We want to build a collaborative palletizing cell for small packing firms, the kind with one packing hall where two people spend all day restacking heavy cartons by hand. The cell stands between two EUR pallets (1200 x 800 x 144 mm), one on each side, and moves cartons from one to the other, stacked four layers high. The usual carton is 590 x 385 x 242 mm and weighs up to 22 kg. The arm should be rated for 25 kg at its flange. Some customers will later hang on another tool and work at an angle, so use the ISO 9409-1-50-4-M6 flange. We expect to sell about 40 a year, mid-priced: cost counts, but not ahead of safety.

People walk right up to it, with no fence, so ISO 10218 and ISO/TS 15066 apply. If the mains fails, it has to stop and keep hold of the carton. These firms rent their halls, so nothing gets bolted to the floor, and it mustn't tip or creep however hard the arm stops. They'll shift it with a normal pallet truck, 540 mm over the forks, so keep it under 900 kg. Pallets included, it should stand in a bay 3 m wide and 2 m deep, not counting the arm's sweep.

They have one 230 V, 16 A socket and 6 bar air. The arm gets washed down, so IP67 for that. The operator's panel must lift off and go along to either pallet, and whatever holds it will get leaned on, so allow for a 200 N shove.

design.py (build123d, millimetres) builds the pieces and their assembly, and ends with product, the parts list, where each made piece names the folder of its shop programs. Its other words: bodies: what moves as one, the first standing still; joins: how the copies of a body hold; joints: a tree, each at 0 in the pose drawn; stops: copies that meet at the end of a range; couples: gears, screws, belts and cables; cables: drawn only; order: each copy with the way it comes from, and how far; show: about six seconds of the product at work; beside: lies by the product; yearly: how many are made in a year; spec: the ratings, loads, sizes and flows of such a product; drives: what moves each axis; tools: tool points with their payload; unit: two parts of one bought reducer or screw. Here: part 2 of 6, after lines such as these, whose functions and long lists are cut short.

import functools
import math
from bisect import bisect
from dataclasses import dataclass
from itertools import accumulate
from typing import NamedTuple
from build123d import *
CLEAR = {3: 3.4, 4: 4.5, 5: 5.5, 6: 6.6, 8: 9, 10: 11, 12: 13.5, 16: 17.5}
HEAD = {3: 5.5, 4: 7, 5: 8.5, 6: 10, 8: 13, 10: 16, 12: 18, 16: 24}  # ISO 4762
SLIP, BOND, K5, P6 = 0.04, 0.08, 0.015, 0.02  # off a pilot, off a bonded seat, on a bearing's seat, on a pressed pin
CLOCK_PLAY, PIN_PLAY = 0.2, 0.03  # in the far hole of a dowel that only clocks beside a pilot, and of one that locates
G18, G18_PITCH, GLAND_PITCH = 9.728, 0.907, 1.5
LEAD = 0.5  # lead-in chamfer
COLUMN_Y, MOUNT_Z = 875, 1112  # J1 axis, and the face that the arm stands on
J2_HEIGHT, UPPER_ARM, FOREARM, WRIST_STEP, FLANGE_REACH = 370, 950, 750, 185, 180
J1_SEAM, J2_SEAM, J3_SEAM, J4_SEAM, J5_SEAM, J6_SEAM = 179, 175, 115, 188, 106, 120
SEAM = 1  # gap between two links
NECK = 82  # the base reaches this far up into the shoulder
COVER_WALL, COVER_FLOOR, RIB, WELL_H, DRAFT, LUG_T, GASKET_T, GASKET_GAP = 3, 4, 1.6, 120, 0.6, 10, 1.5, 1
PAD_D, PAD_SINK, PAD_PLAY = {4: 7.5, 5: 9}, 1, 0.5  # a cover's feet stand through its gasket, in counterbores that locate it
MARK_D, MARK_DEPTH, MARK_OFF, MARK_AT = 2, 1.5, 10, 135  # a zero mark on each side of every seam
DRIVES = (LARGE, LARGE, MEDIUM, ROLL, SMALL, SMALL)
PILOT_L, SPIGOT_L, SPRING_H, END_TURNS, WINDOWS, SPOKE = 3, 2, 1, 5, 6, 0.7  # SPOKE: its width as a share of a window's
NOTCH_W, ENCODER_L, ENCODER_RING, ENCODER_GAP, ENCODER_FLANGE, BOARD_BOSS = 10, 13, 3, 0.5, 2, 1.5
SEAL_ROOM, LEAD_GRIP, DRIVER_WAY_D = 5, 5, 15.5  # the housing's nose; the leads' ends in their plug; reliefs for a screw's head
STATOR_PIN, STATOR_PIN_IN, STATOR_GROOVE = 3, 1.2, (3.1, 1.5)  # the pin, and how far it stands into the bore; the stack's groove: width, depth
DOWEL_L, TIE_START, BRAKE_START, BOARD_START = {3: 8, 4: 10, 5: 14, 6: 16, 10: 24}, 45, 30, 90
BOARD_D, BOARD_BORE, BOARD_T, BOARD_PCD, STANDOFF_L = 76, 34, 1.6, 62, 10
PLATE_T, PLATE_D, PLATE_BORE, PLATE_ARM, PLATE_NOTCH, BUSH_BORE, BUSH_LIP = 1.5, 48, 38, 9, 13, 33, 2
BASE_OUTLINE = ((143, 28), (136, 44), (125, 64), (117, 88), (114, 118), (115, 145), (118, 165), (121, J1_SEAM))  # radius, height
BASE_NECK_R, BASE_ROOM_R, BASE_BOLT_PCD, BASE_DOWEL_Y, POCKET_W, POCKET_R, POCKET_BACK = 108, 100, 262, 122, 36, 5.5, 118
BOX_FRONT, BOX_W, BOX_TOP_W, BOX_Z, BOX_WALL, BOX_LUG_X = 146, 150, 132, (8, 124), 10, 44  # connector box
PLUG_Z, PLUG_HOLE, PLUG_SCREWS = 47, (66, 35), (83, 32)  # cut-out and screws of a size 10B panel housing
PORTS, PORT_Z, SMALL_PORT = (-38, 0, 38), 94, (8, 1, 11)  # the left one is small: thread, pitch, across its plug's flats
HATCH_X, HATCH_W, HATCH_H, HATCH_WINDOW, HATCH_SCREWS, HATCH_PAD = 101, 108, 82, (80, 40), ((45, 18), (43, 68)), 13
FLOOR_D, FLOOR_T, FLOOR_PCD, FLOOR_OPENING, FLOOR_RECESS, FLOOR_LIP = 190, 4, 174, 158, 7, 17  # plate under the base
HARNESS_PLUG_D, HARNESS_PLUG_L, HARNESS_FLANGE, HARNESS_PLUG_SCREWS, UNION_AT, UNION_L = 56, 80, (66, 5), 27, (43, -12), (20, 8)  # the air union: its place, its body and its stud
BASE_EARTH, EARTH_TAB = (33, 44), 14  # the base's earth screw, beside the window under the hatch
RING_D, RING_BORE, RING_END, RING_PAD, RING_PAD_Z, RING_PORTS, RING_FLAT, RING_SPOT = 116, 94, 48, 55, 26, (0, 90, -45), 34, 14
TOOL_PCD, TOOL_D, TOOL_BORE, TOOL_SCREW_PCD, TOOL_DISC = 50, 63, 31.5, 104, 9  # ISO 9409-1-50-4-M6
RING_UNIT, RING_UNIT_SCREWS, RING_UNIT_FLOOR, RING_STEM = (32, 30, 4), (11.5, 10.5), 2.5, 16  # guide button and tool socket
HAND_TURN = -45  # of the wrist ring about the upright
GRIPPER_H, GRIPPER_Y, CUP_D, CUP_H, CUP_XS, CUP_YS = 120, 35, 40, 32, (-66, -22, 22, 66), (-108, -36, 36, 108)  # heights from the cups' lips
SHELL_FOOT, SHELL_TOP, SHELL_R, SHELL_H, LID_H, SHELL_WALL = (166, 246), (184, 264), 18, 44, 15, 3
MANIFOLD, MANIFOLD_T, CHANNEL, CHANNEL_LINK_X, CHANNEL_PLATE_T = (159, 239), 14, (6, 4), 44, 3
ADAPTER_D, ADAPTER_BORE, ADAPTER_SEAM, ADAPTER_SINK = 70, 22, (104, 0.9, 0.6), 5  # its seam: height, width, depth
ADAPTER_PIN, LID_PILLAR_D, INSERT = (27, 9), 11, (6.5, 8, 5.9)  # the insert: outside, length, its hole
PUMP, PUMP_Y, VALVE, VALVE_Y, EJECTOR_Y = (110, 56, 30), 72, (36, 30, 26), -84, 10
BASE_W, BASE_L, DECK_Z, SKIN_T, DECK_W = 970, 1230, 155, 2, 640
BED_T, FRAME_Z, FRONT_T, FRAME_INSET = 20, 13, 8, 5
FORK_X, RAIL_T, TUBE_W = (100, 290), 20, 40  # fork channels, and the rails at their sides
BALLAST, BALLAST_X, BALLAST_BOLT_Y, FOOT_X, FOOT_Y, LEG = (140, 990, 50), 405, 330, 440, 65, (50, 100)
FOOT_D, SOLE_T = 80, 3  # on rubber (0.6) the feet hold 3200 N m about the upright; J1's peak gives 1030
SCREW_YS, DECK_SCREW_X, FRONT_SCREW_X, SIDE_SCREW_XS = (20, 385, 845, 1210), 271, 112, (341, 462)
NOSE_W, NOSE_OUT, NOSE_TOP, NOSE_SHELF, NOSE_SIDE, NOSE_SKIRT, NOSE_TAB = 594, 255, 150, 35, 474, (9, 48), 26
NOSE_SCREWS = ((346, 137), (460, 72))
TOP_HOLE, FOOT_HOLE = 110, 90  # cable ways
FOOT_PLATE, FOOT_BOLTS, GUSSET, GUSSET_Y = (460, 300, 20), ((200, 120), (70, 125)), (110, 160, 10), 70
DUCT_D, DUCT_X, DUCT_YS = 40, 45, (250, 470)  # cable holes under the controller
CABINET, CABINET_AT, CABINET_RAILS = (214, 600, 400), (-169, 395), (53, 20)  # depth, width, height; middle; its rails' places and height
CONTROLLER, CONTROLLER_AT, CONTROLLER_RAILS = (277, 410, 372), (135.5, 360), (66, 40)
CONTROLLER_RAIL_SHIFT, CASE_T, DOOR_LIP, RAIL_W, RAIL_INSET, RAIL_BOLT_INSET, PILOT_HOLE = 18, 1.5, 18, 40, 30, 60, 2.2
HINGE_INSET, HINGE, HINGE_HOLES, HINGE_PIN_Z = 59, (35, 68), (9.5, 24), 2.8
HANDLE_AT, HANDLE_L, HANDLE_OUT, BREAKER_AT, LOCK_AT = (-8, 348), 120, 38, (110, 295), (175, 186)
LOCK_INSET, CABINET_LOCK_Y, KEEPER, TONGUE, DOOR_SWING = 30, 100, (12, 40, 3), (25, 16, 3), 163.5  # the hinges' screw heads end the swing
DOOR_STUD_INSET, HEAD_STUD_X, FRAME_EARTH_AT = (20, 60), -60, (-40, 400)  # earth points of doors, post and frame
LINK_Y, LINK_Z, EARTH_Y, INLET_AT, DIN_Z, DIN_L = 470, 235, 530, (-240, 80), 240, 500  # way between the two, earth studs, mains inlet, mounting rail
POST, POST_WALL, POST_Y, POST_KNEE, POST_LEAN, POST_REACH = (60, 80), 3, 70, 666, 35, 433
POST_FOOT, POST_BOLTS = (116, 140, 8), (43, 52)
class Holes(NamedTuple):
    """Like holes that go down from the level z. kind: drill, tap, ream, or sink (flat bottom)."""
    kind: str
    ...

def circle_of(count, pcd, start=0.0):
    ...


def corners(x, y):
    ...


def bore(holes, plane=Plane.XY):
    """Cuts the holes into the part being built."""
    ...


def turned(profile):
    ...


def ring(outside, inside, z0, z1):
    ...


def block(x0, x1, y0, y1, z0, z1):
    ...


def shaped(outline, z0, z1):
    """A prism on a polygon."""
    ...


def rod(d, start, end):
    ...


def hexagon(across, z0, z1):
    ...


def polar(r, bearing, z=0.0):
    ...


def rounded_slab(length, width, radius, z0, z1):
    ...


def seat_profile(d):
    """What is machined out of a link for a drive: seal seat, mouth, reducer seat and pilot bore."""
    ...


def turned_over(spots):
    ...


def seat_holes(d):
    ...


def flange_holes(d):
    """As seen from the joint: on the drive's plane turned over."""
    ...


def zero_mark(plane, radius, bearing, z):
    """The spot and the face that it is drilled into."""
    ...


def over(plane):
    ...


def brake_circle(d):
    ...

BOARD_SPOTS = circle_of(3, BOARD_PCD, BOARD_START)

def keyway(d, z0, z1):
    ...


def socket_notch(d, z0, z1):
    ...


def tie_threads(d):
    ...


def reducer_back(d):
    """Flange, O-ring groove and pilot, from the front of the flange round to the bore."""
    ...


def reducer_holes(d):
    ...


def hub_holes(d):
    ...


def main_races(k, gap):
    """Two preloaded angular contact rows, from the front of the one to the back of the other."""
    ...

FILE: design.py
def input_gear_d(d):
    return d.keyed_d + 18


def make_cycloid_case(k):
    d = DRIVES[k]
    with BuildPart() as case:
        add(turned([*main_races(k, 0)[::-1], (d.body_d / 2, d.z_out - 1, 1), (d.body_d / 2, d.z_flange), *reducer_back(d)]))
        bore(reducer_holes(d))
        bore(tie_threads(d), over(Plane.XY))
    return case.part


def make_cycloid_carrier(k):
    """With its discs and pins"""
    d = DRIVES[k]
    room = input_gear_d(d) / 2 + 0.1
    with BuildPart() as carrier:
        add(turned([(d.spigot_d / 2, d.z_out, LEAD), (d.hub_d / 2, d.z_out), (d.hub_d / 2, d.z_out - 1), *main_races(k, -0.04), (d.teeth_d / 2 - 0.04, d.z_cam), (room, d.z_cam, LEAD),
                    (room, d.z_nose + 2), (d.spigot_d / 2, d.z_nose + 2)]))
        bore(hub_holes(d))
    return carrier.part


def make_cycloid_input(d):
    """It sits on the shaft as a wave generator does, and slides into mesh as the reducer goes on."""
    with BuildPart() as gear:
        add(ring(input_gear_d(d), d.keyed_d, d.z_cam, d.z_clip))
        add(keyway(d, d.z_cam, d.z_clip), mode=Mode.SUBTRACT)
    return gear.part


@functools.cache
def make_circlip(d):
    groove, _, t = d.clip
    with BuildPart() as clip:
        add(ring(1.1 * d.keyed_d + 2, groove, d.z_clip, d.z_clip + t))
        add(block(-d.keyed_d, 0, -1.5, 1.5, d.z_clip, d.z_clip + t), mode=Mode.SUBTRACT)
    return clip.part


@functools.cache
def make_stator(d):
    """Stack, end turns, and the soft leads, which pass bell, brake and encoder. Its groove slides over the housing's pin, which puts the leads under their hole in the bell."""
    outside, inside, (z0, z1) = (d.motor[0] - BOND) / 2, d.motor[1] / 2 + 0.6, d.z_stack
    with BuildPart() as stator:
        add(turned([(inside, z0), (inside + 1.5, z0), (inside + 1.5, z0 - END_TURNS, 1), (outside - 2.4, z0 - END_TURNS), (outside - 2.4, z0), (outside, z0), (outside, z1, LEAD),
                    (outside - 3, z1), (outside - 3, z1 + END_TURNS - 1, 1), (inside + 1.5, z1 + END_TURNS - 1, 1), (inside + 1.5, z1), (inside, z1)]))
        add(block(-outside - 1, STATOR_GROOVE[1] - outside, -STATOR_GROOVE[0] / 2, STATOR_GROOVE[0] / 2, z0, z1), mode=Mode.SUBTRACT)
        add(rod(d.lead_d, (d.socket_r, 0, z0 - END_TURNS + 1), (d.socket_r, 0, d.z_socket - LEAD_GRIP)))
    return stator.part


@functools.cache
def make_motor_plug(d):
    """Six poles, keyed and latched: three phases, earth and the brake. The leads' crimped contacts click in once they are through."""
    radial, across, length, _ = d.plug
    with BuildPart() as plug:
        add(Pos(d.socket_r, 0) * rounded_slab(radial, across, 1, d.z_socket - length, d.z_socket))
        add(block(d.socket_r + radial / 2, d.socket_r + radial / 2 + 1.5, -2, 2, d.z_socket - length + 1, d.z_socket - length / 2))
        bore([Holes("sink", d.lead_d, [(d.socket_r, 0)], d.z_socket, LEAD_GRIP)])
    return plug.part


@functools.cache
def make_rotor(d):
    with BuildPart() as rotor:
        add(ring(d.motor[1], d.rotor_seat_d, *d.z_stack))
    return rotor.part


@functools.cache
def make_bearing_ring(d, outer):
    _, inside, outside, width = d.bearing
    r, ball, edge = (inside + outside) / 4 + 0.02 * outer, width / 4, (outside if outer else inside) / 2
    with BuildPart() as half:
        add(turned([(edge, 0, 0.3), (edge, width, 0.3), (r, width), (r, width / 2 + ball), (r + ball, width / 2), (r, width / 2 - ball), (r, 0)]))
    return half.part


@functools.cache
def make_wave_spring(d):
    with BuildPart() as spring:
        add(ring(d.bearing[2] - 0.5, d.bearing[2] - 6, d.z_brake + 1, d.z_brake + 1 + SPRING_H))
    return spring.part


def brake_disc(d):
    """Its radius, its hub's, and its two faces."""
    middle = d.z_brake - 0.6 * d.brake[1]
    return min(d.socket_r - NOTCH_W / 2, d.brake_screws[3] / 2 - d.brake_screws[0]) - 2, d.keyed_d / 2 + 3, middle - 1.5, middle + 1.5


def encoder_pilot_d(d):
    return d.keyed_d + 16


@functools.cache
def make_brake_body(d):
    (r, hub, z0, z1), outside, pilot = brake_disc(d), (d.brake[0] - SLIP) / 2, encoder_pilot_d(d) / 2
    with BuildPart() as body:
        add(turned([(hub + 0.5, d.z_brake), (outside, d.z_brake, LEAD), (outside, d.z_encoder, LEAD), (pilot, d.z_encoder, 0.3), (pilot, d.z_encoder + SPIGOT_L), (hub + 0.5, d.z_encoder + SPIGOT_L),
                    (hub + 0.5, z0 - 0.2), (r + 0.5, z0 - 0.2), (r + 0.5, z1 + 0.2), (hub + 0.5, z1 + 0.2)]))
        add(socket_notch(d, d.z_encoder, d.z_brake), mode=Mode.SUBTRACT)
        bore([Holes("drill", CLEAR[d.brake_screws[0]], brake_circle(d), d.z_brake, d.brake[1] + 1, True)])
    return body.part


@functools.cache
def make_brake_disc(d):
    r, hub, z0, z1 = brake_disc(d)
    with BuildPart() as disc:
        add(turned([(d.keyed_d / 2, d.z_brake), (hub, d.z_brake), (hub, z1), (r, z1), (r, z0), (hub, z0), (hub, d.z_encoder + 1), (d.keyed_d / 2, d.z_encoder + 1)]))
        add(keyway(d, d.z_encoder, d.z_brake), mode=Mode.SUBTRACT)
    return disc.part


def standoff_threads(d):
    return [Holes("tap", 3, [(x, -y) for x, y in BOARD_SPOTS], -d.z_board, 7, True)]


@functools.cache
def make_encoder_head(d):
    """Its spigot centres it in the brake, within 0.06 of the shaft."""
    room, floor, m = d.tail_d / 2 + 4 + ENCODER_GAP, d.z_tail - 1.5, d.brake_screws[0]
    spigot, front, bush = (encoder_pilot_d(d) - SLIP) / 2, d.z_encoder + SPIGOT_L - 0.5, d.sleeve[0] / 2 + 1.5
    with BuildPart() as head:
        add(turned([(room, front), (spigot, front, 0.3), (spigot, d.z_encoder), (d.brake[0] / 2, d.z_encoder, LEAD), (d.brake[0] / 2, d.z_socket, 1), (bush - 1, d.z_socket), (bush - 1, d.z_socket + 1),
                    (bush, d.z_socket + 1), (bush, floor, 0.3), (room, floor)]))
        add([rod(5.5, (x, y, d.z_socket + 1), (x, y, d.z_board)) for x, y in BOARD_SPOTS])
        add(socket_notch(d, d.z_socket, d.z_encoder), mode=Mode.SUBTRACT)
        bore([Holes("drill", CLEAR[m], brake_circle(d), d.z_encoder, ENCODER_L, True), Holes("sink", HEAD[m] + 1, brake_circle(d), d.z_encoder - ENCODER_FLANGE - 0.5, ENCODER_L)])
        bore(standoff_threads(d), over(Plane.XY))
    return head.part


@functools.cache
def make_encoder_ring(d):
    """Bonded against the shaft's last shoulder, before the head goes on."""
    with BuildPart() as magnet:
        add(ring(d.tail_d + 8, d.tail_d, d.z_encoder - ENCODER_RING, d.z_encoder))
    return magnet.part


@functools.cache
def make_sleeve_bush(d):
    outside, inside, back, front = d.sleeve[0] / 2 + 1.5, d.sleeve[0] / 2, d.z_socket + 1, d.z_socket + 7
    with BuildPart() as bush:
        add(turned([(inside, back), (outside, back, 0.3), (outside, front), (inside, front, LEAD)]))
    return bush.part


@functools.cache
def make_gauge_ring(d):
    with BuildPart() as gauges:
        add(ring(d.link_pilot_d - 6.4, d.hub_d + 1, d.z_hub, d.z_hub + 1.6))
    return gauges.part


@functools.cache
def make_lip_seal(d):
    """On the sensor's rim, the lip inward."""
    with BuildPart() as seal:
        add(Pos(0, 0, -1 - d.seal[2]) * lip_ring(*d.seal))
    return seal.part


def lip_ring(inside, outside, width):
    """A radial seal, open toward z = 0."""
    r, far, t = inside / 2, outside / 2, min((outside - inside) / 6, width / 4, 2)
    return turned([(far, 0, 0.4 * t), (far, width), (r + 0.5 * t, width), (r, 1.5 * t), (r, t), (r + 0.7 * t, 0.7 * t), (r + 1.3 * t, width - t), (far - t, width - t), (far - t, 0)])


@functools.cache
def make_housing_seal(d):
    with BuildPart() as seal:
        add(Pos(0, 0, d.z_back + SEAL_ROOM) * Rot(180, 0, 0) * lip_ring(d.bearing[1], *d.shaft_seals[0]))
    return seal.part


@functools.cache
def make_sleeve_seal(d):
    with BuildPart() as seal:
        add(Pos(0, 0, d.z_nose) * Rot(180, 0, 0) * lip_ring(d.sleeve[0] - BOND, *d.shaft_seals[1]))
    return seal.part


@functools.cache
def make_o_ring(inside, cord):
    with BuildPart() as o_ring:
        Torus((inside + cord) / 2, cord / 2)
    return o_ring.part


@functools.cache
def make_key(d):
    """DIN 6885 A, low form."""
    with BuildPart() as key:
        with BuildSketch():
            SlotOverall(d.key[2], d.key[0])
        extrude(amount=d.key[1])
    return key.part


@functools.cache
def make_grommet(hole, inside, sheet):
    with BuildPart() as grommet:
        add(turned([(inside / 2, -BUSH_LIP, 0.8), (hole / 2 + 2, -BUSH_LIP, 0.8), (hole / 2 + 2, 0), (hole / 2, 0), (hole / 2, sheet), (hole / 2 + 2, sheet), (hole / 2 + 2, sheet + BUSH_LIP, 0.8),
                    (inside / 2, sheet + BUSH_LIP, 0.8)]))
    return grommet.part


@functools.cache
def make_harness_clamp(d):
    """Its tie draws the collar down on the bundle, which twists between this clamp and the next."""
    hole, wide, tight = PLATE_BORE / 2, BUSH_BORE / 2, d.bundle_d / 2
    with BuildPart() as clamp:
        add(turned([(wide, -BUSH_LIP, 0.8), (hole + 2, -BUSH_LIP, 0.8), (hole + 2, 0), (hole, 0), (hole, PLATE_T), (hole + 2, PLATE_T), (hole + 2, PLATE_T + BUSH_LIP), (wide + 1, 5),
                    (tight + 2.5, 7.5), (tight + 2.5, 10.5), (tight, 10.5), (tight, 6.5), (wide, 3.5)]))
    return clamp.part


@functools.cache
def make_standoff():
    """M3, male and female; it stands on z = 0 with its stud down."""
    with BuildPart() as standoff:
        add(hexagon(5.5, 0, STANDOFF_L))
        add(ring(3, 0, -6, 0))
        bore([Holes("tap", 3, [(0, 0)], STANDOFF_L, 6.5)])
    return standoff.part


# ================================================================ Standard parts
SOCKET = {3: 2.5, 4: 3, 5: 4, 6: 5, 8: 6, 10: 8, 12: 10, 16: 14}
BUTTON = {3: (5.7, 1.65), 4: (7.6, 2.2), 5: (9.5, 2.75), 6: (10.5, 3.3), 8: (14, 4.4)}


def shank(m, length):
    return [(m / 2, 0), (m / 2, -length, 0.1 * m), (0, -length)]


@functools.cache
def make_cap_screw(m, length):
    with BuildPart() as screw:
        add(turned([(0, m), (HEAD[m] / 2, m, 0.08 * m), (HEAD[m] / 2, 0), *shank(m, length)]))
        add(hexagon(SOCKET[m], 0.45 * m, m), mode=Mode.SUBTRACT)
    return screw.part


def dome(d, height, flat):
    """A button head."""
    with BuildPart() as head:
        with BuildSketch(Plane.XZ):
            with BuildLine():
                Polyline((flat / 2, height), (0, height), (0, 0), (d / 2, 0), (d / 2, 0.15 * height))
                RadiusArc((d / 2, 0.15 * height), (flat / 2, height), -0.55 * d)
            make_face()
        revolve(axis=Axis.Z)
    return head.solid()


@functools.cache
def make_button_screw(m, length):
    d, height = BUTTON[m]
    with BuildPart() as screw:
        add([dome(d, height, 0.85 * m), turned([(0, 0), *shank(m, length)])])
        add(hexagon(SOCKET[m] * 0.8, 0.3 * height, height), mode=Mode.SUBTRACT)
    return screw.part


@functools.cache
def make_tapping_screw():
    """2.9 x 6.5, pan head."""
    with BuildPart() as screw:
        add(turned([(0, 2.4), (2.75, 2.4, 0.95), (2.75, 0), (1.45, 0), (1.45, -4.2), (0.3, -6.5), (0, -6.5)]))
        add([block(-1.4, 1.4, -0.35, 0.35, 1, 3), block(-0.35, 0.35, -1.4, 1.4, 1, 3)], mode=Mode.SUBTRACT)
    return screw.part


SUNK_HEAD = (26.9, 7.45)  # ISO 10642 M12


@functools.cache
def make_sunk_screw(length):
    with BuildPart() as screw:
        add(turned([(0, 0), (SUNK_HEAD[0] / 2, 0), (6, -SUNK_HEAD[1]), *shank(12, length)[1:]]))
        add(hexagon(8, -4.5, 0), mode=Mode.SUBTRACT)
    return screw.part


@functools.cache
def make_hex_bolt(m, length):
    with BuildPart() as bolt:
        add(hexagon(HEAD[m], 0, round(0.65 * m, 1)))
        add(turned([(0, 0), *shank(m, length)]))
    return bolt.part


@functools.cache
def make_nut(m, across, height):
    with BuildPart() as nut:
        add(hexagon(across, 0, height))
        Hole(m / 2)
    return nut.part


@functools.cache
def make_clinch_stud():
    with BuildPart() as stud:
        add(turned([(0, 0), (2.5, 0), (2.5, 12, 0.6), (0, 12)]))
    return stud.part


@functools.cache
def make_lock_nut():
    """ISO 7040 M5."""
    with BuildPart() as nut:
        add([hexagon(8, 0, 4.7), turned([(0, 4.7), (3.75, 4.7), (3.2, 6.2), (0, 6.2)])])
        Hole(2.5)
    return nut.part


@functools.cache
def make_dowel(d):
    with BuildPart() as dowel:
        add(turned([(0, 0), (d / 2, 0, 0.1 * d), (d / 2, DOWEL_L[d], 0.1 * d), (0, DOWEL_L[d])]))
    return dowel.part


def make_diamond_pin():
    """Its upper half bears across the line of the two pins only, so their spacing may be 0.2 out."""
    with BuildPart() as pin:
        add([make_dowel(10), ring(10 + P6, 0, 1.5, DOWEL_L[10] / 2)])
        add([shaped([(6, side * 0.3), (0, side * 4.3), (-6, side * 0.3), (-6, side * 6), (6, side * 6)], DOWEL_L[10] / 2, DOWEL_L[10]) for side in (1, -1)], mode=Mode.SUBTRACT)
    return pin.part


# ================================================================ Arm base: it stands on z = 0, with its connector box toward -y
BASE_SEAT = Plane((0, 0, J1_SEAM + NECK))
BOX_FACE = Plane((0, -BOX_FRONT, 0), (1, 0, 0), (0, -1, 0))
HATCH_FACE = Plane((HATCH_X, 0, 0), (0, 1, 0), (1, 0, 0))
UNDERSIDE = over(Plane.XY)
BASE_BOLTS, BASE_DOWELS = circle_of(4, BASE_BOLT_PCD, 45), [(0, BASE_DOWEL_Y), (0, -BASE_DOWEL_Y)]
BASE_FOOT_T = BASE_OUTLINE[0][1]
FLOOR_SPOTS = circle_of(6, FLOOR_PCD, 30)
PLUG_SPOTS = [(x, PLUG_Z + y) for x, y in corners(PLUG_SCREWS[0] / 2, PLUG_SCREWS[1] / 2)]
HATCH_SPOTS = [(side * y, z) for y, z in HATCH_SCREWS for side in (1, -1)]
POCKET_FACES = [Plane(polar(POCKET_BACK, a), polar(1, a + 90), polar(1, a)) for a in range(45, 360, 90)]


@functools.cache
def base_body():
    """Foot, waist and neck."""
    foot_r, top = BASE_OUTLINE[0][0], J1_SEAM + NECK
    with BuildPart() as body:
        with BuildSketch(Plane.XZ):
            with BuildLine():
                Spline(*BASE_OUTLINE)
                Polyline(BASE_OUTLINE[-1], (BASE_NECK_R, J1_SEAM), (BASE_NECK_R, top), (0, top), (0, 0), (foot_r, 0), BASE_OUTLINE[0])
            make_face()
        revolve(axis=Axis.Z, revolution_arc=360)
    return Rot(0, 0, 90) * body.solid()


def connector_box(wall=0.0, front=BOX_FRONT):
    """Drafted toward its front face."""
    sections = []
    for y, grow in ((front - 1.2 * wall, -wall), (60, 3 - wall)):
        with BuildSketch(Plane((0, -y, 0), (1, 0, 0), (0, -1, 0))) as section:
            Polygon((BOX_W / 2 + grow, BOX_Z[0] - grow), (BOX_TOP_W / 2 + grow, BOX_Z[1] + grow), (-BOX_TOP_W / 2 - grow, BOX_Z[1] + grow), (-BOX_W / 2 - grow, BOX_Z[0] - grow), align=None)
            fillet(section.vertices(), 12 - wall / 2)
        sections.append(section.sketch.wire())
    return Solid.make_loft(sections, ruled=True)


def box_lugs(front=BOX_FRONT):
    """Two on its roof, and a datum block on the foot at each side of it."""
    datum = Solid.make_loft([Wire.make_polygon([(BOX_W / 2 - 6, -y, 0), (BOX_W / 2 + out, -y, 0), (BOX_W / 2 + out, -y, up), (BOX_W / 2 - 6, -y, up)])
                             for y, out, up in ((front - 6, 10, BASE_FOOT_T + 4), (front - 40, 11, BASE_FOOT_T + 5))], ruled=True)
    return [datum, datum.mirror(Plane.YZ), *(Solid.make_cone(8, 10, 50, Plane((x, 3 - front, BOX_Z[1] - 3), z_dir=(0, 1, 0))) for x in (BOX_LUG_X, -BOX_LUG_X))]


@functools.cache
def base_room():
    d, lip = DRIVES[0], FLOOR_OPENING / 2
    under_seat = J1_SEAM + NECK + d.z_seat - d.seat_t
    with BuildPart() as room:
        add(turned([(0, -1), (lip, -1), (lip, FLOOR_LIP), (BASE_ROOM_R + 6, FLOOR_LIP + 2, 6), (BASE_ROOM_R + 6, 60), (BASE_ROOM_R, 100), (BASE_ROOM_R, under_seat, 6), (0, under_seat)]))
        add(connector_box(BOX_WALL) & block(-100, 100, -200, -80, FLOOR_LIP + 4, 200))
        add(block(HATCH_X - HATCH_PAD, 150, -100, 100, 0, HATCH_H + 6), mode=Mode.SUBTRACT)
    return room.part


def floor_profile():
    return [(0, -1), (FLOOR_D / 2 + 1, -1), (FLOOR_D / 2 + 1, FLOOR_RECESS), (0, FLOOR_RECESS)]


def base_holes():
    """From below: foot bolts, dowels, the floor plate's screws."""
    return [Holes("drill", CLEAR[12], BASE_BOLTS, 0, BASE_FOOT_T + 1, True), Holes("ream", 10 + PIN_PLAY, BASE_DOWELS, 0, DOWEL_L[10] / 2 + 2), Holes("tap", 4, FLOOR_SPOTS, -FLOOR_RECESS, 7)]


def box_holes():
    return [Holes("tap", 4, PLUG_SPOTS, 0, 1.2 * BOX_WALL + 0.5, True), Holes("tap", 16, [(x, PORT_Z) for x in PORTS[1:]], 0, 1.2 * BOX_WALL + 0.5, True, GLAND_PITCH),
            Holes("tap", SMALL_PORT[0], [(PORTS[0], PORT_Z)], 0, 1.2 * BOX_WALL + 0.5, True, SMALL_PORT[1])]


def hatch_threads():
    return [Holes("tap", 4, [*HATCH_SPOTS, BASE_EARTH], 0, 8.5)]


def hatch_outline(play, z0, z1):
    return Pos(0, HATCH_H / 2 - 10) * rounded_slab(HATCH_W + 2 * play, HATCH_H + 20 + 2 * play, 9 + play, z0, z1)


HATCH_MIDDLE = HATCH_H / 2 + 3
BASE_WINDOW = (HATCH_WINDOW[0] - EARTH_TAB, HATCH_WINDOW[1])
BASE_MARK = zero_mark(BASE_SEAT, BASE_OUTLINE[-1][0] - 2, MARK_AT, -NECK - MARK_OFF)


def make_arm_base():
    with BuildPart() as base:
        add([base_body(), connector_box(), *box_lugs()])
        add(base_room(), mode=Mode.SUBTRACT)
        add([turned(floor_profile()), BASE_SEAT * turned(seat_profile(DRIVES[0]))], mode=Mode.SUBTRACT)
        add([face * Pos(0, BASE_FOOT_T + 50) * rounded_slab(POCKET_W, 100, POCKET_R, 0, 40) for face in POCKET_FACES], mode=Mode.SUBTRACT)
        add(HATCH_FACE * hatch_outline(0.5, 0, 60), mode=Mode.SUBTRACT)
        add(HATCH_FACE * Pos(-EARTH_TAB / 2, HATCH_MIDDLE) * rounded_slab(*BASE_WINDOW, 8, -HATCH_PAD - 1, 1), mode=Mode.SUBTRACT)
        add(BOX_FACE * Pos(0, PLUG_Z) * rounded_slab(*PLUG_HOLE, POCKET_R, -1.2 * BOX_WALL - 1, 1), mode=Mode.SUBTRACT)
        bore(base_holes(), UNDERSIDE)
        bore(seat_holes(DRIVES[0]), BASE_SEAT)
        bore(box_holes(), BOX_FACE)
        bore(hatch_threads(), HATCH_FACE)
        bore(*BASE_MARK)
    return base.part


@functools.cache
def hatch_shell():
    """It carries on the base's outline, over the way to J1's plugs."""
    with BuildPart() as hatch:
        add(HATCH_FACE.to_local_coords(base_body()) & hatch_outline(0, GASKET_GAP, 60) & block(-100, 100, 1, 100, 0, 60))
        add(Pos(0, HATCH_MIDDLE) * rounded_slab(*HATCH_WINDOW, 8, 0, 12), mode=Mode.SUBTRACT)
        bore([Holes("sink", HEAD[4] + 1, HATCH_SPOTS, 60, 60 - GASKET_GAP - COVER_FLOOR), Holes("drill", CLEAR[4], HATCH_SPOTS, GASKET_GAP + COVER_FLOOR, 6, True)])
    return hatch.part


def make_hatch():
    with BuildPart() as hatch:
        add(hatch_shell())
        add([Pos(x, y) * ring(PAD_D[4], CLEAR[4], 0, GASKET_GAP) for x, y in HATCH_SPOTS])
    return hatch.part


def make_hatch_gasket():
    with BuildPart() as gasket:
        add(Solid.extrude(Pos(0, 0, -GASKET_GAP) * hatch_shell().faces().sort_by(Axis.Z)[0], (0, 0, GASKET_T)))
        bore([Holes("drill", PAD_D[4], HATCH_SPOTS, GASKET_T, GASKET_T + 1, True)])
    return gasket.part


HARNESS_PLUG_SPOTS = corners(HARNESS_PLUG_SCREWS, HARNESS_PLUG_SCREWS)


def floor_threads():
    return [Holes("tap", 4, HARNESS_PLUG_SPOTS, FLOOR_T, FLOOR_T, True), Holes("tap", 10, [UNION_AT], FLOOR_T, FLOOR_T, True, 1)]


def make_floor_plate():
    with BuildPart() as plate:
        with BuildSketch():
            Circle(FLOOR_D / 2)
            Circle(HARNESS_PLUG_D / 2 + 0.3, mode=Mode.SUBTRACT)
            with Locations(*FLOOR_SPOTS):
                Circle(CLEAR[4] / 2, mode=Mode.SUBTRACT)
        extrude(amount=FLOOR_T)
        bore(floor_threads())
    return plate.part


def make_harness_plug():
    """Round socket with its mating plug; its flange lies under z = 0."""
    (side, t), r = HARNESS_FLANGE, HARNESS_PLUG_D / 2
    with BuildPart() as plug:
        add([rounded_slab(side, side, 5, -t, 0), ring(HARNESS_PLUG_D, 0, 0, 8), turned([(0, -3), (r + 2, -3), (r + 2, -50, 2), (18, -50), (18, -HARNESS_PLUG_L), (0, -HARNESS_PLUG_L)])])
        bore([Holes("drill", CLEAR[4], HARNESS_PLUG_SPOTS, 0, t + 1, True)])
    return plug.part


def make_air_union():
    """Push-in bulkhead union."""
    with BuildPart() as union:
        add([hexagon(14, 0, 6), ring(13, 0, 6, UNION_L[0]), ring(10, 0, -UNION_L[1], 0)])
        Hole(1.25)
    return union.part


def make_user_socket():
    """Size 10B panel housing with its cap and two levers."""
    with BuildPart() as socket:
        add([rounded_slab(93, 43, 4, 0, 4), rounded_slab(72, 43, 4, 4, 26), rounded_slab(75, 54, 5, 26, 42), rounded_slab(*(size - 2 for size in PLUG_HOLE), 5, -16, 0)])
        for side in (1, -1):
            add([Pos(side * 49, 0) * rounded_slab(5, 56, 2, 24, 40), *(Pos(side * 38, y) * rounded_slab(26, 3, 1, 22, 34) for y in (26.5, -26.5))])
        bore([Holes("drill", CLEAR[4], corners(PLUG_SCREWS[0] / 2, PLUG_SCREWS[1] / 2), 4, 5, True)])
    return socket.part


@functools.cache
def make_blanking_plug(vent):
    with BuildPart() as plug:
        add([turned([(0, 7), (12, 7, 1.5), (12, 0), (0, 0)]) if vent else hexagon(21, 0, 8), ring(16, 0, -9, 0)])
    return plug.part


def make_test_plug():
    """It shuts the port for the arm's leak test."""
    m, _, across = SMALL_PORT
    with BuildPart() as plug:
        add([turned([(0, 0), (7, 0), (7, 2, LEAD), (0, 2)]), hexagon(across, 2, 7), ring(m, 0, -8, 0)])
    return plug.part


# ================================================================ Wrist ring and tool flange: z runs out from J6's mouth
RING_FACES = [Plane(polar(RING_PAD, a, RING_PAD_Z), polar(1, a + 90), polar(1, a)) for a in RING_PORTS]
FLANGE_Z = FLANGE_REACH - J6_SEAM
DOWEL_AT = 45  # the tool dowel's bearing on the flange
TOOL_SPOTS, TOOL_DOWEL, TOOL_SCREWS = circle_of(4, TOOL_PCD), circle_of(1, TOOL_PCD, DOWEL_AT), circle_of(8, TOOL_SCREW_PCD, 22.5)

RING_UNIT_SPOTS, RING_EARTH, RING_ZERO = corners(*RING_UNIT_SCREWS), (-DRIVES[5].link_screws[3] / 2, 0), 180
RING_MARK = zero_mark(Plane.XY, RING_D / 2, MARK_AT - RING_ZERO, SEAM + MARK_OFF)


def ring_profile():
    d = DRIVES[5]
    return [(d.link_pilot_d / 2, SEAM, LEAD), (RING_D / 2, SEAM, 1), (RING_D / 2, RING_END), (RING_BORE / 2, RING_END, LEAD), (RING_BORE / 2, SEAM + d.link_t), (d.link_pilot_d / 2, SEAM + d.link_t)]


def ring_threads():
    d = DRIVES[5]
    return [Holes("tap", 4, TOOL_SCREWS, RING_END, 8), Holes("tap", 4, [RING_EARTH], SEAM + d.link_t, d.link_t, True)]


def ring_ports():
    """For each face: guide button and tool socket slide in and are screwed down, the sensor plug screws in."""
    wall = RING_PAD - RING_BORE / 2 + 1.5
    flanged = [Holes("drill", RING_STEM + 0.5, [(0, 0)], 0, wall, True), Holes("tap", 3, RING_UNIT_SPOTS, 0, 6.5)]
    return [flanged, flanged, [Holes("tap", 8, [(0, 0)], 0, wall, True)]]


def make_wrist_ring():
    with BuildPart() as wrist_ring:
        add(turned(ring_profile()))
        add([face * block(-30, 30, -RING_FLAT / 2, RING_FLAT / 2, 0, 10) for face in RING_FACES[:2]], mode=Mode.SUBTRACT)
        add(RING_FACES[2] * ring(RING_SPOT, 0, 0, 10), mode=Mode.SUBTRACT)
        bore(flange_holes(DRIVES[5]), UNDERSIDE)
        bore(ring_threads())
        for face, port in zip(RING_FACES, ring_ports()):
            bore(port, face)
        bore(*RING_MARK)
    return wrist_ring.part


def tool_profile():
    spigot, disc = (RING_BORE - SLIP) / 2, RING_END + TOOL_DISC
    return [(ADAPTER_BORE / 2, RING_END - SPIGOT_L, LEAD), (spigot, RING_END - SPIGOT_L, LEAD), (spigot, RING_END), (RING_D / 2, RING_END), (RING_D / 2, disc, 2), (TOOL_D / 2, disc),
            (TOOL_D / 2, FLANGE_Z, LEAD), (TOOL_BORE / 2, FLANGE_Z, LEAD), (TOOL_BORE / 2, FLANGE_Z - 6), (ADAPTER_BORE / 2, FLANGE_Z - 6)]


def tool_holes():
    disc = RING_END + TOOL_DISC
    return [Holes("tap", 6, TOOL_SPOTS, FLANGE_Z, 8.5), Holes("ream", 6, TOOL_DOWEL, FLANGE_Z, DOWEL_L[6] / 2 + 1),
            Holes("drill", CLEAR[4], TOOL_SCREWS, disc, TOOL_DISC, True), Holes("sink", 7.6, TOOL_SCREWS, disc, 4.5)]


def tool_board_threads():
    return [Holes("tap", 3, [(x, -y) for x, y in BOARD_SPOTS], SPIGOT_L - RING_END, 6.5)]


def make_tool_flange():
    """ISO 9409-1-50-4-M6; its holes are blind, so that the wrist stays shut."""
    with BuildPart() as flange:
        add(turned(tool_profile()))
        add(coupler_key(DOWEL_AT, RING_END - SPIGOT_L, FLANGE_Z), mode=Mode.SUBTRACT)
        bore(tool_holes())
        bore(tool_board_threads(), UNDERSIDE)
    return flange.part


def ring_unit(height):
    """A sealed flange on a plain stem, with four sunk screws."""
    with BuildPart() as body:
        add([rounded_slab(*RING_UNIT, 0, height), ring(RING_STEM, 0, -10, 0)])
        bore([Holes("drill", CLEAR[3], RING_UNIT_SPOTS, RING_UNIT_FLOOR, RING_UNIT_FLOOR + 1, True), Holes("sink", HEAD[3] + 0.5, RING_UNIT_SPOTS, height, height - RING_UNIT_FLOOR)])
    return body.solid()


def make_guide_button():
    with BuildPart() as button:
        add([ring_unit(5), turned([(0, 11), (8.5, 11, 1.5), (8.5, 5), (0, 5)])])
    return button.part


def make_tool_socket():
    with BuildPart() as socket:
        add(ring_unit(9))
        add([Pos(0, y) * turned([(0, 9), (6, 9), (6, 16, 1), (0, 16)]) for y in (7, -7)])
    return socket.part


def make_sensor_plug():
    with BuildPart() as plug:
        add([hexagon(10, 0, 5), turned([(0, 5), (3.5, 5), (3.5, 12, 0.8), (0, 12)]), ring(8, 0, -9, 0)])
    return plug.part


# ================================================================ Gripper: z rises from the cups' lips, on J6's axis
MANIFOLD_TOP = CUP_H + MANIFOLD_T
PLATE_TOP, SHELL_Z = MANIFOLD_TOP + CHANNEL_PLATE_T, CUP_H + SHELL_H
CUP_SPOTS = [(x, GRIPPER_Y + y) for x in CUP_XS for y in CUP_YS]
RIM_SPOTS = [(x, GRIPPER_Y + y) for x in (-66, 66) for y in (-92, -54, 18, 54, 92)] + [(-22, GRIPPER_Y + y) for y in (-92, 92)]
LID_SPOTS = [(x, GRIPPER_Y + y) for x, y in ((-66, -18), (66, -18), (0, -92), (0, 22))]
STEM_SPOTS, FLANGE_SPOTS, PIN_SPOTS = circle_of(2, TOOL_PCD, 90), circle_of(4, TOOL_PCD, 45), [(side * ADAPTER_PIN[0], ADAPTER_PIN[1]) for side in (1, -1)]
PUMP_AT, VALVE_AT, EJECTOR_AT = (0, GRIPPER_Y + PUMP_Y), (CHANNEL_LINK_X, GRIPPER_Y + VALVE_Y), (CHANNEL_LINK_X, GRIPPER_Y + EJECTOR_Y)
VALVE_SCREWS = [(x, -10) for x in (-13, 13)]
PUMP_SPOTS, VALVE_SPOTS = [(x, PUMP_AT[1]) for x in (-60, 60)], [(at[0] + x, at[1] + y) for at in (VALVE_AT, EJECTOR_AT) for x, y in VALVE_SCREWS]
PLATE_SPOTS, AIR_PORTS = RIM_SPOTS + PUMP_SPOTS + VALVE_SPOTS, [(CHANNEL_LINK_X, PUMP_AT[1]), VALVE_AT, EJECTOR_AT]
PORT_RING, PORT_GROOVE = (7, 1.5), (11, 1.2)  # O-ring under pump, valve and ejector: bore and cord; its recess: diameter and depth
CUP_BORE, AIR_BORE = 5, 2.5  # through a cup's fitting, and through both halves of the coupler
CHECK_VALVE = (8, 9)  # cartridge in the pump's port: diameter, length
EXHAUST_Z, ADAPTER_TOP, PIN_DEPTH = CUP_H + 28, GRIPPER_H + 4, 6


def adapter_profile():
    spigot = (TOOL_BORE - SLIP) / 2
    return [(ADAPTER_BORE / 2, PLATE_TOP), (ADAPTER_D / 2, PLATE_TOP, 1), (ADAPTER_D / 2, GRIPPER_H, 1), (spigot, GRIPPER_H), (spigot, ADAPTER_TOP, LEAD), (ADAPTER_BORE / 2, ADAPTER_TOP, LEAD)]


def adapter_seam():
    z, width, depth = ADAPTER_SEAM
    return ADAPTER_D - 2 * depth, z, z + width


def adapter_holes():
    """From below: the long screws into the tool flange, and the manifold's threads and dowels."""
    return [Holes("drill", CLEAR[6], FLANGE_SPOTS, -PLATE_TOP, GRIPPER_H - PLATE_TOP, True), Holes("tap", 6, STEM_SPOTS, -PLATE_TOP, 16),
            Holes("ream", 5 + PIN_PLAY, turned_over(PIN_SPOTS), -PLATE_TOP, DOWEL_L[5] - PIN_DEPTH - CHANNEL_PLATE_T + 1.5)]


def adapter_dowel():
    return [Holes("drill", 6 + CLOCK_PLAY / 2, circle_of(1, TOOL_PCD, HAND_TURN - DOWEL_AT), GRIPPER_H, DOWEL_L[6] / 2 + 1)]


def adapter_way():
    """Where cable and air line leave the bore."""
    return [Holes("drill", 11, [(0, 0)], 0, ADAPTER_D / 2 - 6, True)]


WAY_FACE = Plane((ADAPTER_D / 2, 0, PLATE_TOP + 30), (0, 1, 0), (1, 0, 0))
COUPLER_Z, COUPLER_NOSE = (GRIPPER_H - 8, GRIPPER_H + 6, GRIPPER_H + 16), (15, 3.5)  # the plug's back, the mating face, the socket's back; the plug's nose, which enters after the spigot
COUPLER_KEY, KEY_PLAY, KEYWAY_R, KEYWAY_L = 4, 0.06, 12.5, 5  # each half has a key in a slot of its bore, milled in line with the tool dowel in that hole's set-up
COUPLER_R = ((ADAPTER_BORE - BOND) / 2, ADAPTER_BORE / 2 + 2)  # of their stems, which are bonded and sealed into the bores, and of their collars
COUPLER_PLAY, COUPLER_BOSS_D = 0.2, 9  # round the nose and over the boss on its tip
COUPLER_RING, COUPLER_GROOVE = (4, 1.5), (7, 1.2)  # O-ring in that boss: bore and cord; its recess: diameter, and depth from the socket's floor
COUPLER_FLOOR = COUPLER_Z[1] + COUPLER_NOSE[1] + COUPLER_PLAY


def coupler_nose(play):
    """With a flat, which keys it, and a lead-in all round its tip."""
    d, length = COUPLER_NOSE
    nose = ring(d + play, 0, COUPLER_Z[1], COUPLER_Z[1] + length + play) - block((d + play) / 2 - 1.5, d, -d, d, GRIPPER_H, GRIPPER_H + 20)
    return nose if play else nose.solid().chamfer(0.8, None, nose.edges().group_by(Axis.Z)[-1])


def coupler_key(bearing, z0, z1, play=0.0):
    """The slot in a bore; with play, the key that lies in it."""
    width, inner = COUPLER_KEY - play, ADAPTER_BORE / 2 - COUPLER_KEY
    outer = KEYWAY_R - 3 * play
    with BuildPart() as key:
        with BuildSketch(Plane.XY.offset(z0)):
            with PolarLocations((inner + outer) / 2, 1, bearing):
                SlotOverall(outer - inner, width)
        extrude(amount=z1 - z0)
    return key.solid()


def make_flange_socket():
    """It shuts the tool flange's bore: eight contacts round an air port that swivels on its tube."""
    (_, face, back), (stem, collar), seat = COUPLER_Z, COUPLER_R, GRIPPER_H + FLANGE_Z - RING_END + SPIGOT_L
    with BuildPart() as socket:
        add(turned([(0, face), (stem, face, LEAD), (stem, seat), (collar, seat), (collar, back), (0, back)]))
        add(coupler_key(HAND_TURN - DOWEL_AT, face + 1, seat, KEY_PLAY))
        add([coupler_nose(COUPLER_PLAY), ring(AIR_BORE, 0, face, back)], mode=Mode.SUBTRACT)
    return socket.part


def make_adapter_plug():
    """It mates as the gripper goes onto the flange, and presses the O-ring round its air port on the socket's floor."""
    (back, face, _), (stem, collar) = COUPLER_Z, COUPLER_R
    with BuildPart() as plug:
        add([turned([(0, back), (stem, back, LEAD), (stem, ADAPTER_TOP), (collar, ADAPTER_TOP), (collar, face - 0.5), (0, face - 0.5)]), Pos(0, 0, -0.5) * coupler_nose(0)])
        add(coupler_key(HAND_TURN - DOWEL_AT, ADAPTER_TOP - KEYWAY_L + 0.5, ADAPTER_TOP, KEY_PLAY))
        add(ring(COUPLER_BOSS_D, 0, face, COUPLER_FLOOR - COUPLER_PLAY))
        add(ring(COUPLER_GROOVE[0], 0, COUPLER_FLOOR - COUPLER_GROOVE[1], COUPLER_FLOOR), mode=Mode.SUBTRACT)
        add(ring(AIR_BORE, 0, back, COUPLER_FLOOR), mode=Mode.SUBTRACT)
    return plug.part


def make_adapter():
    with BuildPart() as adapter:
        add(turned(adapter_profile()))
        add(ring(ADAPTER_D + 1, *adapter_seam()), mode=Mode.SUBTRACT)
        add(coupler_key(HAND_TURN - DOWEL_AT, ADAPTER_TOP - KEYWAY_L, ADAPTER_TOP), mode=Mode.SUBTRACT)
        bore(adapter_holes(), UNDERSIDE)
        bore(adapter_dowel())
        bore(adapter_way(), WAY_FACE)
    return adapter.part


def channel_runs():
    """Middle lines of the vacuum channels: one along each row of cups, and one that links them."""
    return [((CUP_XS[0], GRIPPER_Y + y), (CUP_XS[-1], GRIPPER_Y + y)) for y in CUP_YS] + [((CHANNEL_LINK_X, GRIPPER_Y + CUP_YS[0]), (CHANNEL_LINK_X, GRIPPER_Y + CUP_YS[-1]))]


def manifold_holes():
    return [Holes("tap", 4, PLATE_SPOTS, MANIFOLD_TOP, 8.5), Holes("drill", CLEAR[6], STEM_SPOTS + FLANGE_SPOTS, MANIFOLD_TOP, MANIFOLD_T, True),
            Holes("drill", CLEAR[4], LID_SPOTS, MANIFOLD_TOP, MANIFOLD_T, True), Holes("ream", 5, PIN_SPOTS, MANIFOLD_TOP, PIN_DEPTH + 1)]


def manifold_ports():
    """From below: G1/8 for the cups, and the sinks for the adapter's screws."""
    return [Holes("tap", G18, turned_over(CUP_SPOTS), -CUP_H, MANIFOLD_T, True, G18_PITCH), Holes("sink", HEAD[6] + 1, STEM_SPOTS + FLANGE_SPOTS, -CUP_H, ADAPTER_SINK)]


def make_manifold():
    with BuildPart() as manifold:
        with BuildSketch(Plane.XY.offset(CUP_H)):
            with Locations((0, GRIPPER_Y)):
                RectangleRounded(*MANIFOLD, SHELL_R - 3)
        extrude(amount=MANIFOLD_T)
        with BuildSketch(Plane.XY.offset(MANIFOLD_TOP)):
            for a, b in channel_runs():
                SlotCenterPoint(((a[0] + b[0]) / 2, (a[1] + b[1]) / 2), b, CHANNEL[0])
        extrude(amount=-CHANNEL[1], mode=Mode.SUBTRACT)
        bore(manifold_holes())
        bore(manifold_ports(), UNDERSIDE)
    return manifold.part


def make_channel_plate():
    """Laid on the manifold in flange sealant."""
    with BuildPart() as plate:
        with BuildSketch():
            with Locations((0, GRIPPER_Y)):
                RectangleRounded(*MANIFOLD, SHELL_R - 3)
            round_holes([(CLEAR[4], PLATE_SPOTS + LID_SPOTS), (CLEAR[6], STEM_SPOTS + FLANGE_SPOTS), (CLEAR[5], PIN_SPOTS), (CHANNEL[0], AIR_PORTS)])
        extrude(amount=CHANNEL_PLATE_T)
    return plate.part


def tapering(levels):
    """A loft through the gripper's outline at (height, inset) levels."""
    sections = []
    for z, inset in levels:
        share = min(1, (z - CUP_H) / SHELL_H)
        with BuildSketch(Plane((0, GRIPPER_Y, z))) as section:
            RectangleRounded(*(a + (b - a) * share - 2 * inset for a, b in zip(SHELL_FOOT, SHELL_TOP)), max(SHELL_R - inset, 4))
        sections.append(section.sketch.wire())
    return Solid.make_loft(sections, ruled=True)


EXHAUST_FACE = Plane((0, GRIPPER_Y - SHELL_TOP[1] / 2 + 2, EXHAUST_Z), (1, 0, 0), (0, -1, 0))


def make_gripper_shell():
    """It hangs on the channel plate by a ledge; its boss takes the exhaust silencer."""
    with BuildPart() as shell:
        add([tapering([(CUP_H, 0), (SHELL_Z, 0)]), EXHAUST_FACE * ring(22, 0, -8, 0)])
        add(Pos(0, GRIPPER_Y) * rounded_slab(MANIFOLD[0] + 0.6, MANIFOLD[1] + 0.6, SHELL_R - 2.7, CUP_H, PLATE_TOP), mode=Mode.SUBTRACT)
        add(tapering([(PLATE_TOP, 10), (PLATE_TOP + 2, 10), (PLATE_TOP + 6, SHELL_WALL), (SHELL_Z, SHELL_WALL)]), mode=Mode.SUBTRACT)
        add(EXHAUST_FACE * ring(12.4, 0, -12, 1), mode=Mode.SUBTRACT)
    return shell.part


def make_gripper_lid():
    """It goes on last, over the adapter; its lip enters the shell, and its pillars are screwed down from under the manifold."""
    top = SHELL_Z + LID_H
    with BuildPart() as lid:
        add(tapering([(SHELL_Z, 0), (top, 0)]))
        fillet(lid.edges().group_by(Axis.Z)[-1], 8)
        add(Pos(0, GRIPPER_Y) * rounded_slab(SHELL_TOP[0] - 8.2, SHELL_TOP[1] - 8.2, SHELL_R - 3, SHELL_Z - 3, SHELL_Z))
        add(Pos(0, GRIPPER_Y) * rounded_slab(SHELL_TOP[0] - 13, SHELL_TOP[1] - 13, SHELL_R - 5, SHELL_Z - 3, top - SHELL_WALL), mode=Mode.SUBTRACT)
        add(ring(ADAPTER_D + 0.6, 0, SHELL_Z, top), mode=Mode.SUBTRACT)
        add([Pos(x, y) * ring(LID_PILLAR_D, 0, PLATE_TOP, top - 1) for x, y in LID_SPOTS])
        bore([Holes("drill", INSERT[2], turned_over(LID_SPOTS), -PLATE_TOP, INSERT[1] + 2)], UNDERSIDE)
    return lid.part


@functools.cache
def make_insert():
    with BuildPart() as insert:
        add(ring(INSERT[0], 4, 0, INSERT[1]))
    return insert.part


def make_silencer():
    """A porous cap on two snap legs."""
    with BuildPart() as silencer:
        add(turned([(0, 3), (8, 3, 1), (8, 0), (6.2, 0), (6.2, -8), (6.8, -8), (5, -14), (0, -14)]))
        add([ring(8, 0, -14, 1), block(-1, 1, -8, 8, -14, -1)], mode=Mode.SUBTRACT)
    return silencer.part


@functools.cache
def make_cup():
    """One and a half bellows."""
    r = CUP_D / 2
    with BuildPart() as cup:
        add(turned([(r, 0), (r, 1.2), (r - 6, 8), (r - 6, 9), (r - 1, 13, 1), (r - 8, 19), (8, 21), (8, CUP_H - 5), (4, CUP_H - 5), (4, 19), (r - 9, 17), (r - 4, 13), (r - 8, 9), (r - 8, 7.5),
                    (r - 2, 0)]))
    return cup.part


@functools.cache
def make_cup_fitting():
    """G1/8, with the nipple that the cup sits on."""
    with BuildPart() as fitting:
        add([hexagon(13, CUP_H - 5, CUP_H), ring(G18, 0, CUP_H, CUP_H + 7), ring(8, 0, 20, CUP_H - 5)])
        add(ring(CUP_BORE, 0, 0, MANIFOLD_TOP), mode=Mode.SUBTRACT)
    return fitting.part


def make_pump():
    """It sucks through its foot, and blows out into the shell."""
    length, width, height = PUMP
    with BuildPart() as pump:
        add([rounded_slab(length + 22, 14, 6, 0, 4), Pos(length / 4, 0) * rounded_slab(length / 2, width, 5, 0, height), rod(height - 2, (-length / 2, 0, height / 2), (0, 0, height / 2))])
        bore([Holes("drill", CLEAR[4], [(x, 0) for x, _ in PUMP_SPOTS], 4, 5, True), Holes("drill", CHANNEL[0], [(CHANNEL_LINK_X, 0)], height / 2, height, True)])
        add([Pos(CHANNEL_LINK_X, 0) * ring(d, 0, 0, z) for d, z in (PORT_GROOVE, (CHECK_VALVE[0], PORT_GROOVE[1] + CHECK_VALVE[1]))], mode=Mode.SUBTRACT)
        add(rod(4, (CHANNEL_LINK_X, 0, height / 2 - 3), (CHANNEL_LINK_X, -width / 2, height / 2 - 3)), mode=Mode.SUBTRACT)
    return pump.part


def make_check_valve():
    d, length = CHECK_VALVE
    with BuildPart() as valve:
        add(turned([(2.5, 0), (d / 2, 0), (d / 2, length, LEAD), (2.5, length)]))
    return valve.part


@functools.cache
def make_valve():
    """The body of the blow-off valve with its vacuum switch, and of the standby ejector."""
    with BuildPart() as valve:
        add([rounded_slab(*VALVE[:2], 3, 0, 4), Pos(0, 5) * rounded_slab(VALVE[0], VALVE[1] - 10, 3, 4, VALVE[2])])
        bore([Holes("drill", CLEAR[4], VALVE_SCREWS, 4, 5, True), Holes("drill", CHANNEL[0], [(0, 0)], 8, 9, True)])
        add(ring(PORT_GROOVE[0], 0, 0, PORT_GROOVE[1]), mode=Mode.SUBTRACT)
    return valve.part


# ================================================================ Folded sheet and sawn tube
class Flat(NamedTuple):
    """One flat of a folded sheet, between its bends. It hangs on its parent by a bend that begins at start."""
    normal: Vector
    outline: list
    parent: int = -1
    start: Vector = None
    along: Vector = None
    away: Vector = None
    angle: float = 0


def clipped(outline, at, away):
    """What lies on the near side of the line through at."""
    kept = []
    for p, q in zip(outline, outline[1:] + outline[:1]):
        s, t = (p - at).dot(away), (q - at).dot(away)
        kept += [p] * (s < 1e-6) + ([p + (q - p) * (s / (s - t))] if s * t < -1e-9 else [])
    return kept


def flats(panels, t):
    """panels: (parent, corners), on the sheet's underside and to the sharp edges; the first two corners lie on the parent. The inside radius is t."""
    outlines = [[Vector(p) for p in points] for _, points in panels]
    middles = [sum(points, Vector()) / len(points) for points in outlines]
    normals, bends = [(outlines[0][1] - outlines[0][0]).cross(middles[0] - outlines[0][0]).normalized()], []
    for k, (parent, points) in list(enumerate(panels))[1:]:
        a, along = Vector(points[0]), (Vector(points[1]) - Vector(points[0])).normalized()
        away, onward = ((way - along * way.dot(along)).normalized() for way in (a - middles[parent], middles[k] - a))
        along = away.cross(normals[parent])
        normals.append(along.cross(onward))
        angle = math.atan2(onward.dot(normals[parent]), onward.dot(away))
        setback = (2 if angle > 0 else 1) * t * math.tan(abs(angle) / 2)
        outlines[parent], outlines[k] = clipped(outlines[parent], a - away * setback, away), clipped(outlines[k], a + onward * setback, -onward)
        bends.append((k, parent, a - away * setback, a + onward * setback, along, away, onward, math.degrees(angle)))
    result = [Flat(normals[0], outlines[0])]
    for k, parent, near, far, along, away, onward, angle in bends:
        spans = [[(p - at).dot(along) for p in outlines[i] if abs((p - at).dot(way)) < 1e-5] for i, at, way in ((parent, near, away), (k, far, onward))]
        first, last = max(map(min, spans)), min(map(max, spans))
        result.append(Flat(normals[k], outlines[k], parent, near + along * first, along * (last - first), away, angle))
    return result


def folded(panels, t):
    parts, solids = flats(panels, t), []
    for flat in parts:
        solids.append(Solid.extrude(Face(Wire.make_polygon(flat.outline)), flat.normal * t))
        if flat.angle:
            up, a, b = parts[flat.parent].normal * t, flat.start, flat.start + flat.along
            axis = Axis(a + up * 2, flat.along) if flat.angle > 0 else Axis(a - up, -flat.along)
            solids.append(Solid.revolve(Face(Wire.make_polygon([a, b, b + up, a + up])), abs(flat.angle), axis))
    return solids


def flange(parent, a, b, way, gaps=(0, 0)):
    """A straight flange on the edge from a to b, set in from its ends by the gaps."""
    along = (Vector(b) - Vector(a)).normalized()
    a, b = Vector(a) + along * gaps[0], Vector(b) - along * gaps[1]
    return parent, [a, b, b + Vector(way), a + Vector(way)]


def round_holes(groups, mode=Mode.SUBTRACT):
    """Circles in the sketch being built, from (diameter, spots) pairs."""
    for d, spots in groups:
        add([Pos(x, y) * Face(Wire.make_circle(d / 2)) for x, y in spots], mode=mode)


def mirrored(spots):
    return [(side * x, y) for x, y in spots for side in (1, -1)]


class Tube(NamedTuple):
    """Rectangular tube along z from 0, with the slant of its two cuts."""
    w: float
    h: float
    wall: float
    length: float
    bevels: tuple = (0, 0)


def sawn(tube):
    with BuildPart() as cut:
        with BuildSketch(Plane.XY.offset(-tube.h)):
            RectangleRounded(tube.w, tube.h, 2 * tube.wall)
            RectangleRounded(tube.w - 2 * tube.wall, tube.h - 2 * tube.wall, tube.wall, mode=Mode.SUBTRACT)
        extrude(amount=tube.length + 2 * tube.h)
        split(bisect_by=Plane(Rot(tube.bevels[0], 0, 0)), keep=Keep.TOP)
        split(bisect_by=Plane(Pos(0, 0, tube.length) * Rot(tube.bevels[1], 0, 0)), keep=Keep.BOTTOM)
    return cut.part


# ================================================================ Base frame
BED_TOP = DECK_Z - SKIN_T
BED_Z, FRAME_Y, FRAME_W = BED_TOP - BED_T, SKIN_T + FRONT_T, BASE_W - 2 * FRAME_INSET
FRAME_L, RAIL_H = BASE_L - FRAME_INSET - FRAME_Y, BED_Z - FRAME_Z
DECK_SEAM = COLUMN_Y - FOOT_PLATE[1] / 2
FRONT_DECK_SPOTS = mirrored([(FRONT_SCREW_X, SCREW_YS[0]), *((DECK_SCREW_X, y) for y in SCREW_YS[:2])])
REAR_DECK_SPOTS = mirrored([(FRONT_SCREW_X, SCREW_YS[3]), *((DECK_SCREW_X, y) for y in SCREW_YS[2:])])
SIDE_SPOTS = [(x, y) for x in SIDE_SCREW_XS for y in SCREW_YS]
SKIN_SPOTS = FRONT_DECK_SPOTS + REAR_DECK_SPOTS + mirrored(SIDE_SPOTS)
COLUMN_BOLTS = [spot for x, y in FOOT_BOLTS for spot in corners(x, y)]
BALLAST_SPOTS = [(x, BASE_L / 2 + y) for x, y in corners(BALLAST_X, BALLAST_BOLT_Y)]
FOOT_SPOTS = [(x, BASE_L / 2 + y) for x, y in corners(FOOT_X, BASE_L / 2 - FOOT_Y)]
DUCT_SPOTS = [(DUCT_X, y) for y in DUCT_YS]
OUTER_RAIL = Tube(TUBE_W, RAIL_H, 4, FRAME_L)


class Enclosure(NamedTuple):
    """An enclosure on its two rails."""
    depth: float
    width: float
    height: float
    at: tuple
    turn: float
    rail_x: float
    rail_h: float
    lock: tuple  # its place on the door, and the bearing of its tongue
    rail_shift: float = 0

    place = property(lambda b: Pos(*b.at, DECK_Z + b.rail_h) * Rot(0, 0, b.turn))
    seam = property(lambda b: b.depth / 2 - DOOR_LIP)
    bolts = property(lambda b: [(x + b.rail_shift, y) for x, y in corners(b.rail_x, b.width / 2 - RAIL_BOLT_INSET)])
    rail = property(lambda b: Tube(RAIL_W, b.rail_h, 2, b.width - 2 * RAIL_INSET))
    rail_starts = property(lambda b: [(side * b.rail_x + b.rail_shift, -b.rail.length / 2) for side in (1, -1)])
    hinge_zs = property(lambda b: (HINGE_INSET, b.height - HINGE_INSET))
    back = property(lambda b: Plane((-b.depth / 2, 0, 0), (0, 1, 0), (1, 0, 0)))
    front = property(lambda b: Plane((b.depth / 2, 0, 0), (0, 1, 0), (1, 0, 0)))
    end = property(lambda b: Plane((0, -b.width / 2, 0), (1, 0, 0), (0, -1, 0)))
    link = property(lambda b: tuple((b.place.inverse() * Pos(0, LINK_Y, LINK_Z)).position)[1:])
    earth = property(lambda b: tuple((b.place.inverse() * Pos(0, EARTH_Y, LINK_Z)).position)[1:])
    door_stud = property(lambda b: (DOOR_STUD_INSET[0] - b.width / 2, b.height - DOOR_STUD_INSET[1]))

    def hinge_spots(self, side):
        return [(self.seam + side * HINGE_HOLES[0], z + k * HINGE_HOLES[1]) for z in self.hinge_zs for k in (-1, 0, 1)]


CONTROL_BOX = Enclosure(*CONTROLLER, CONTROLLER_AT, 0, *CONTROLLER_RAILS, (LOCK_AT, 0), CONTROLLER_RAIL_SHIFT)
POWER_BOX = Enclosure(*CABINET, CABINET_AT, 180, *CABINET_RAILS, ((CABINET_LOCK_Y, LOCK_INSET), -90))
RAIL_BOLTS = [tuple((box.place * Pos(spot)).position)[:2] for box in (CONTROL_BOX, POWER_BOX) for spot in box.bolts]


def bed_threads():
    return [Holes("tap", 6, SKIN_SPOTS, BED_T, 12), Holes("tap", 8, RAIL_BOLTS + [(x, POST_Y + y) for x, y in corners(*POST_BOLTS)], BED_T, BED_T, True),
            Holes("tap", 12, BALLAST_SPOTS + [(x, COLUMN_Y + y) for x, y in COLUMN_BOLTS], BED_T, BED_T, True), Holes("tap", 5, [FRAME_EARTH_AT], BED_T, BED_T, True)]


def make_bed_plate():
    with BuildPart() as bed:
        with BuildSketch():
            with Locations((0, FRAME_Y + FRAME_L / 2)):
                Rectangle(FRAME_W, FRAME_L)
            round_holes([(DUCT_D + 10, DUCT_SPOTS), (DUCT_D, [(0, POST_Y)]), (FOOT_HOLE, [(0, COLUMN_Y)])])
        extrude(amount=BED_T)
        bore(bed_threads())
    return bed.part


def front_threads():
    return [Holes("tap", 6, mirrored(NOSE_SCREWS), FRONT_T, FRONT_T, True)]


def make_front_plate():
    with BuildPart() as plate:
        add(block(-FRAME_W / 2, FRAME_W / 2, FRAME_Z, NOSE_TOP, 0, FRONT_T))
        bore(front_threads())
    return plate.part


@functools.cache
def make_inner_rail():
    with BuildPart() as rail:
        Box(RAIL_T, RAIL_H, FRAME_L, align=(Align.CENTER, Align.CENTER, Align.MIN))
    return rail.part


@functools.cache
def make_outer_rail():
    return sawn(OUTER_RAIL)


def leg_thread():
    return [Holes("tap", 16, [(0, 0)], 0, 40)]


@functools.cache
def make_leg():
    with BuildPart() as leg:
        add(ring(LEG[0], 0, 0, LEG[1]))
        bore(leg_thread(), UNDERSIDE)
    return leg.part


@functools.cache
def make_foot():
    with BuildPart() as foot:
        add(turned([(0, SOLE_T), (FOOT_D / 2, SOLE_T), (FOOT_D / 2, 8), (12, 15), (8, 15), (8, 62, 1), (0, 62)]))
        add(hexagon(24, 10, 20))
    return foot.part


@functools.cache
def make_sole():
    with BuildPart() as sole:
        add(ring(FOOT_D - 2, 0, 0, SOLE_T))
    return sole.part


WASHER_T, TOOTHED_T = 2.5, 0.6  # M12; M4 and M5


@functools.cache
def make_washer():
    with BuildPart() as washer:
        add(ring(24, 13, 0, WASHER_T))
    return washer.part
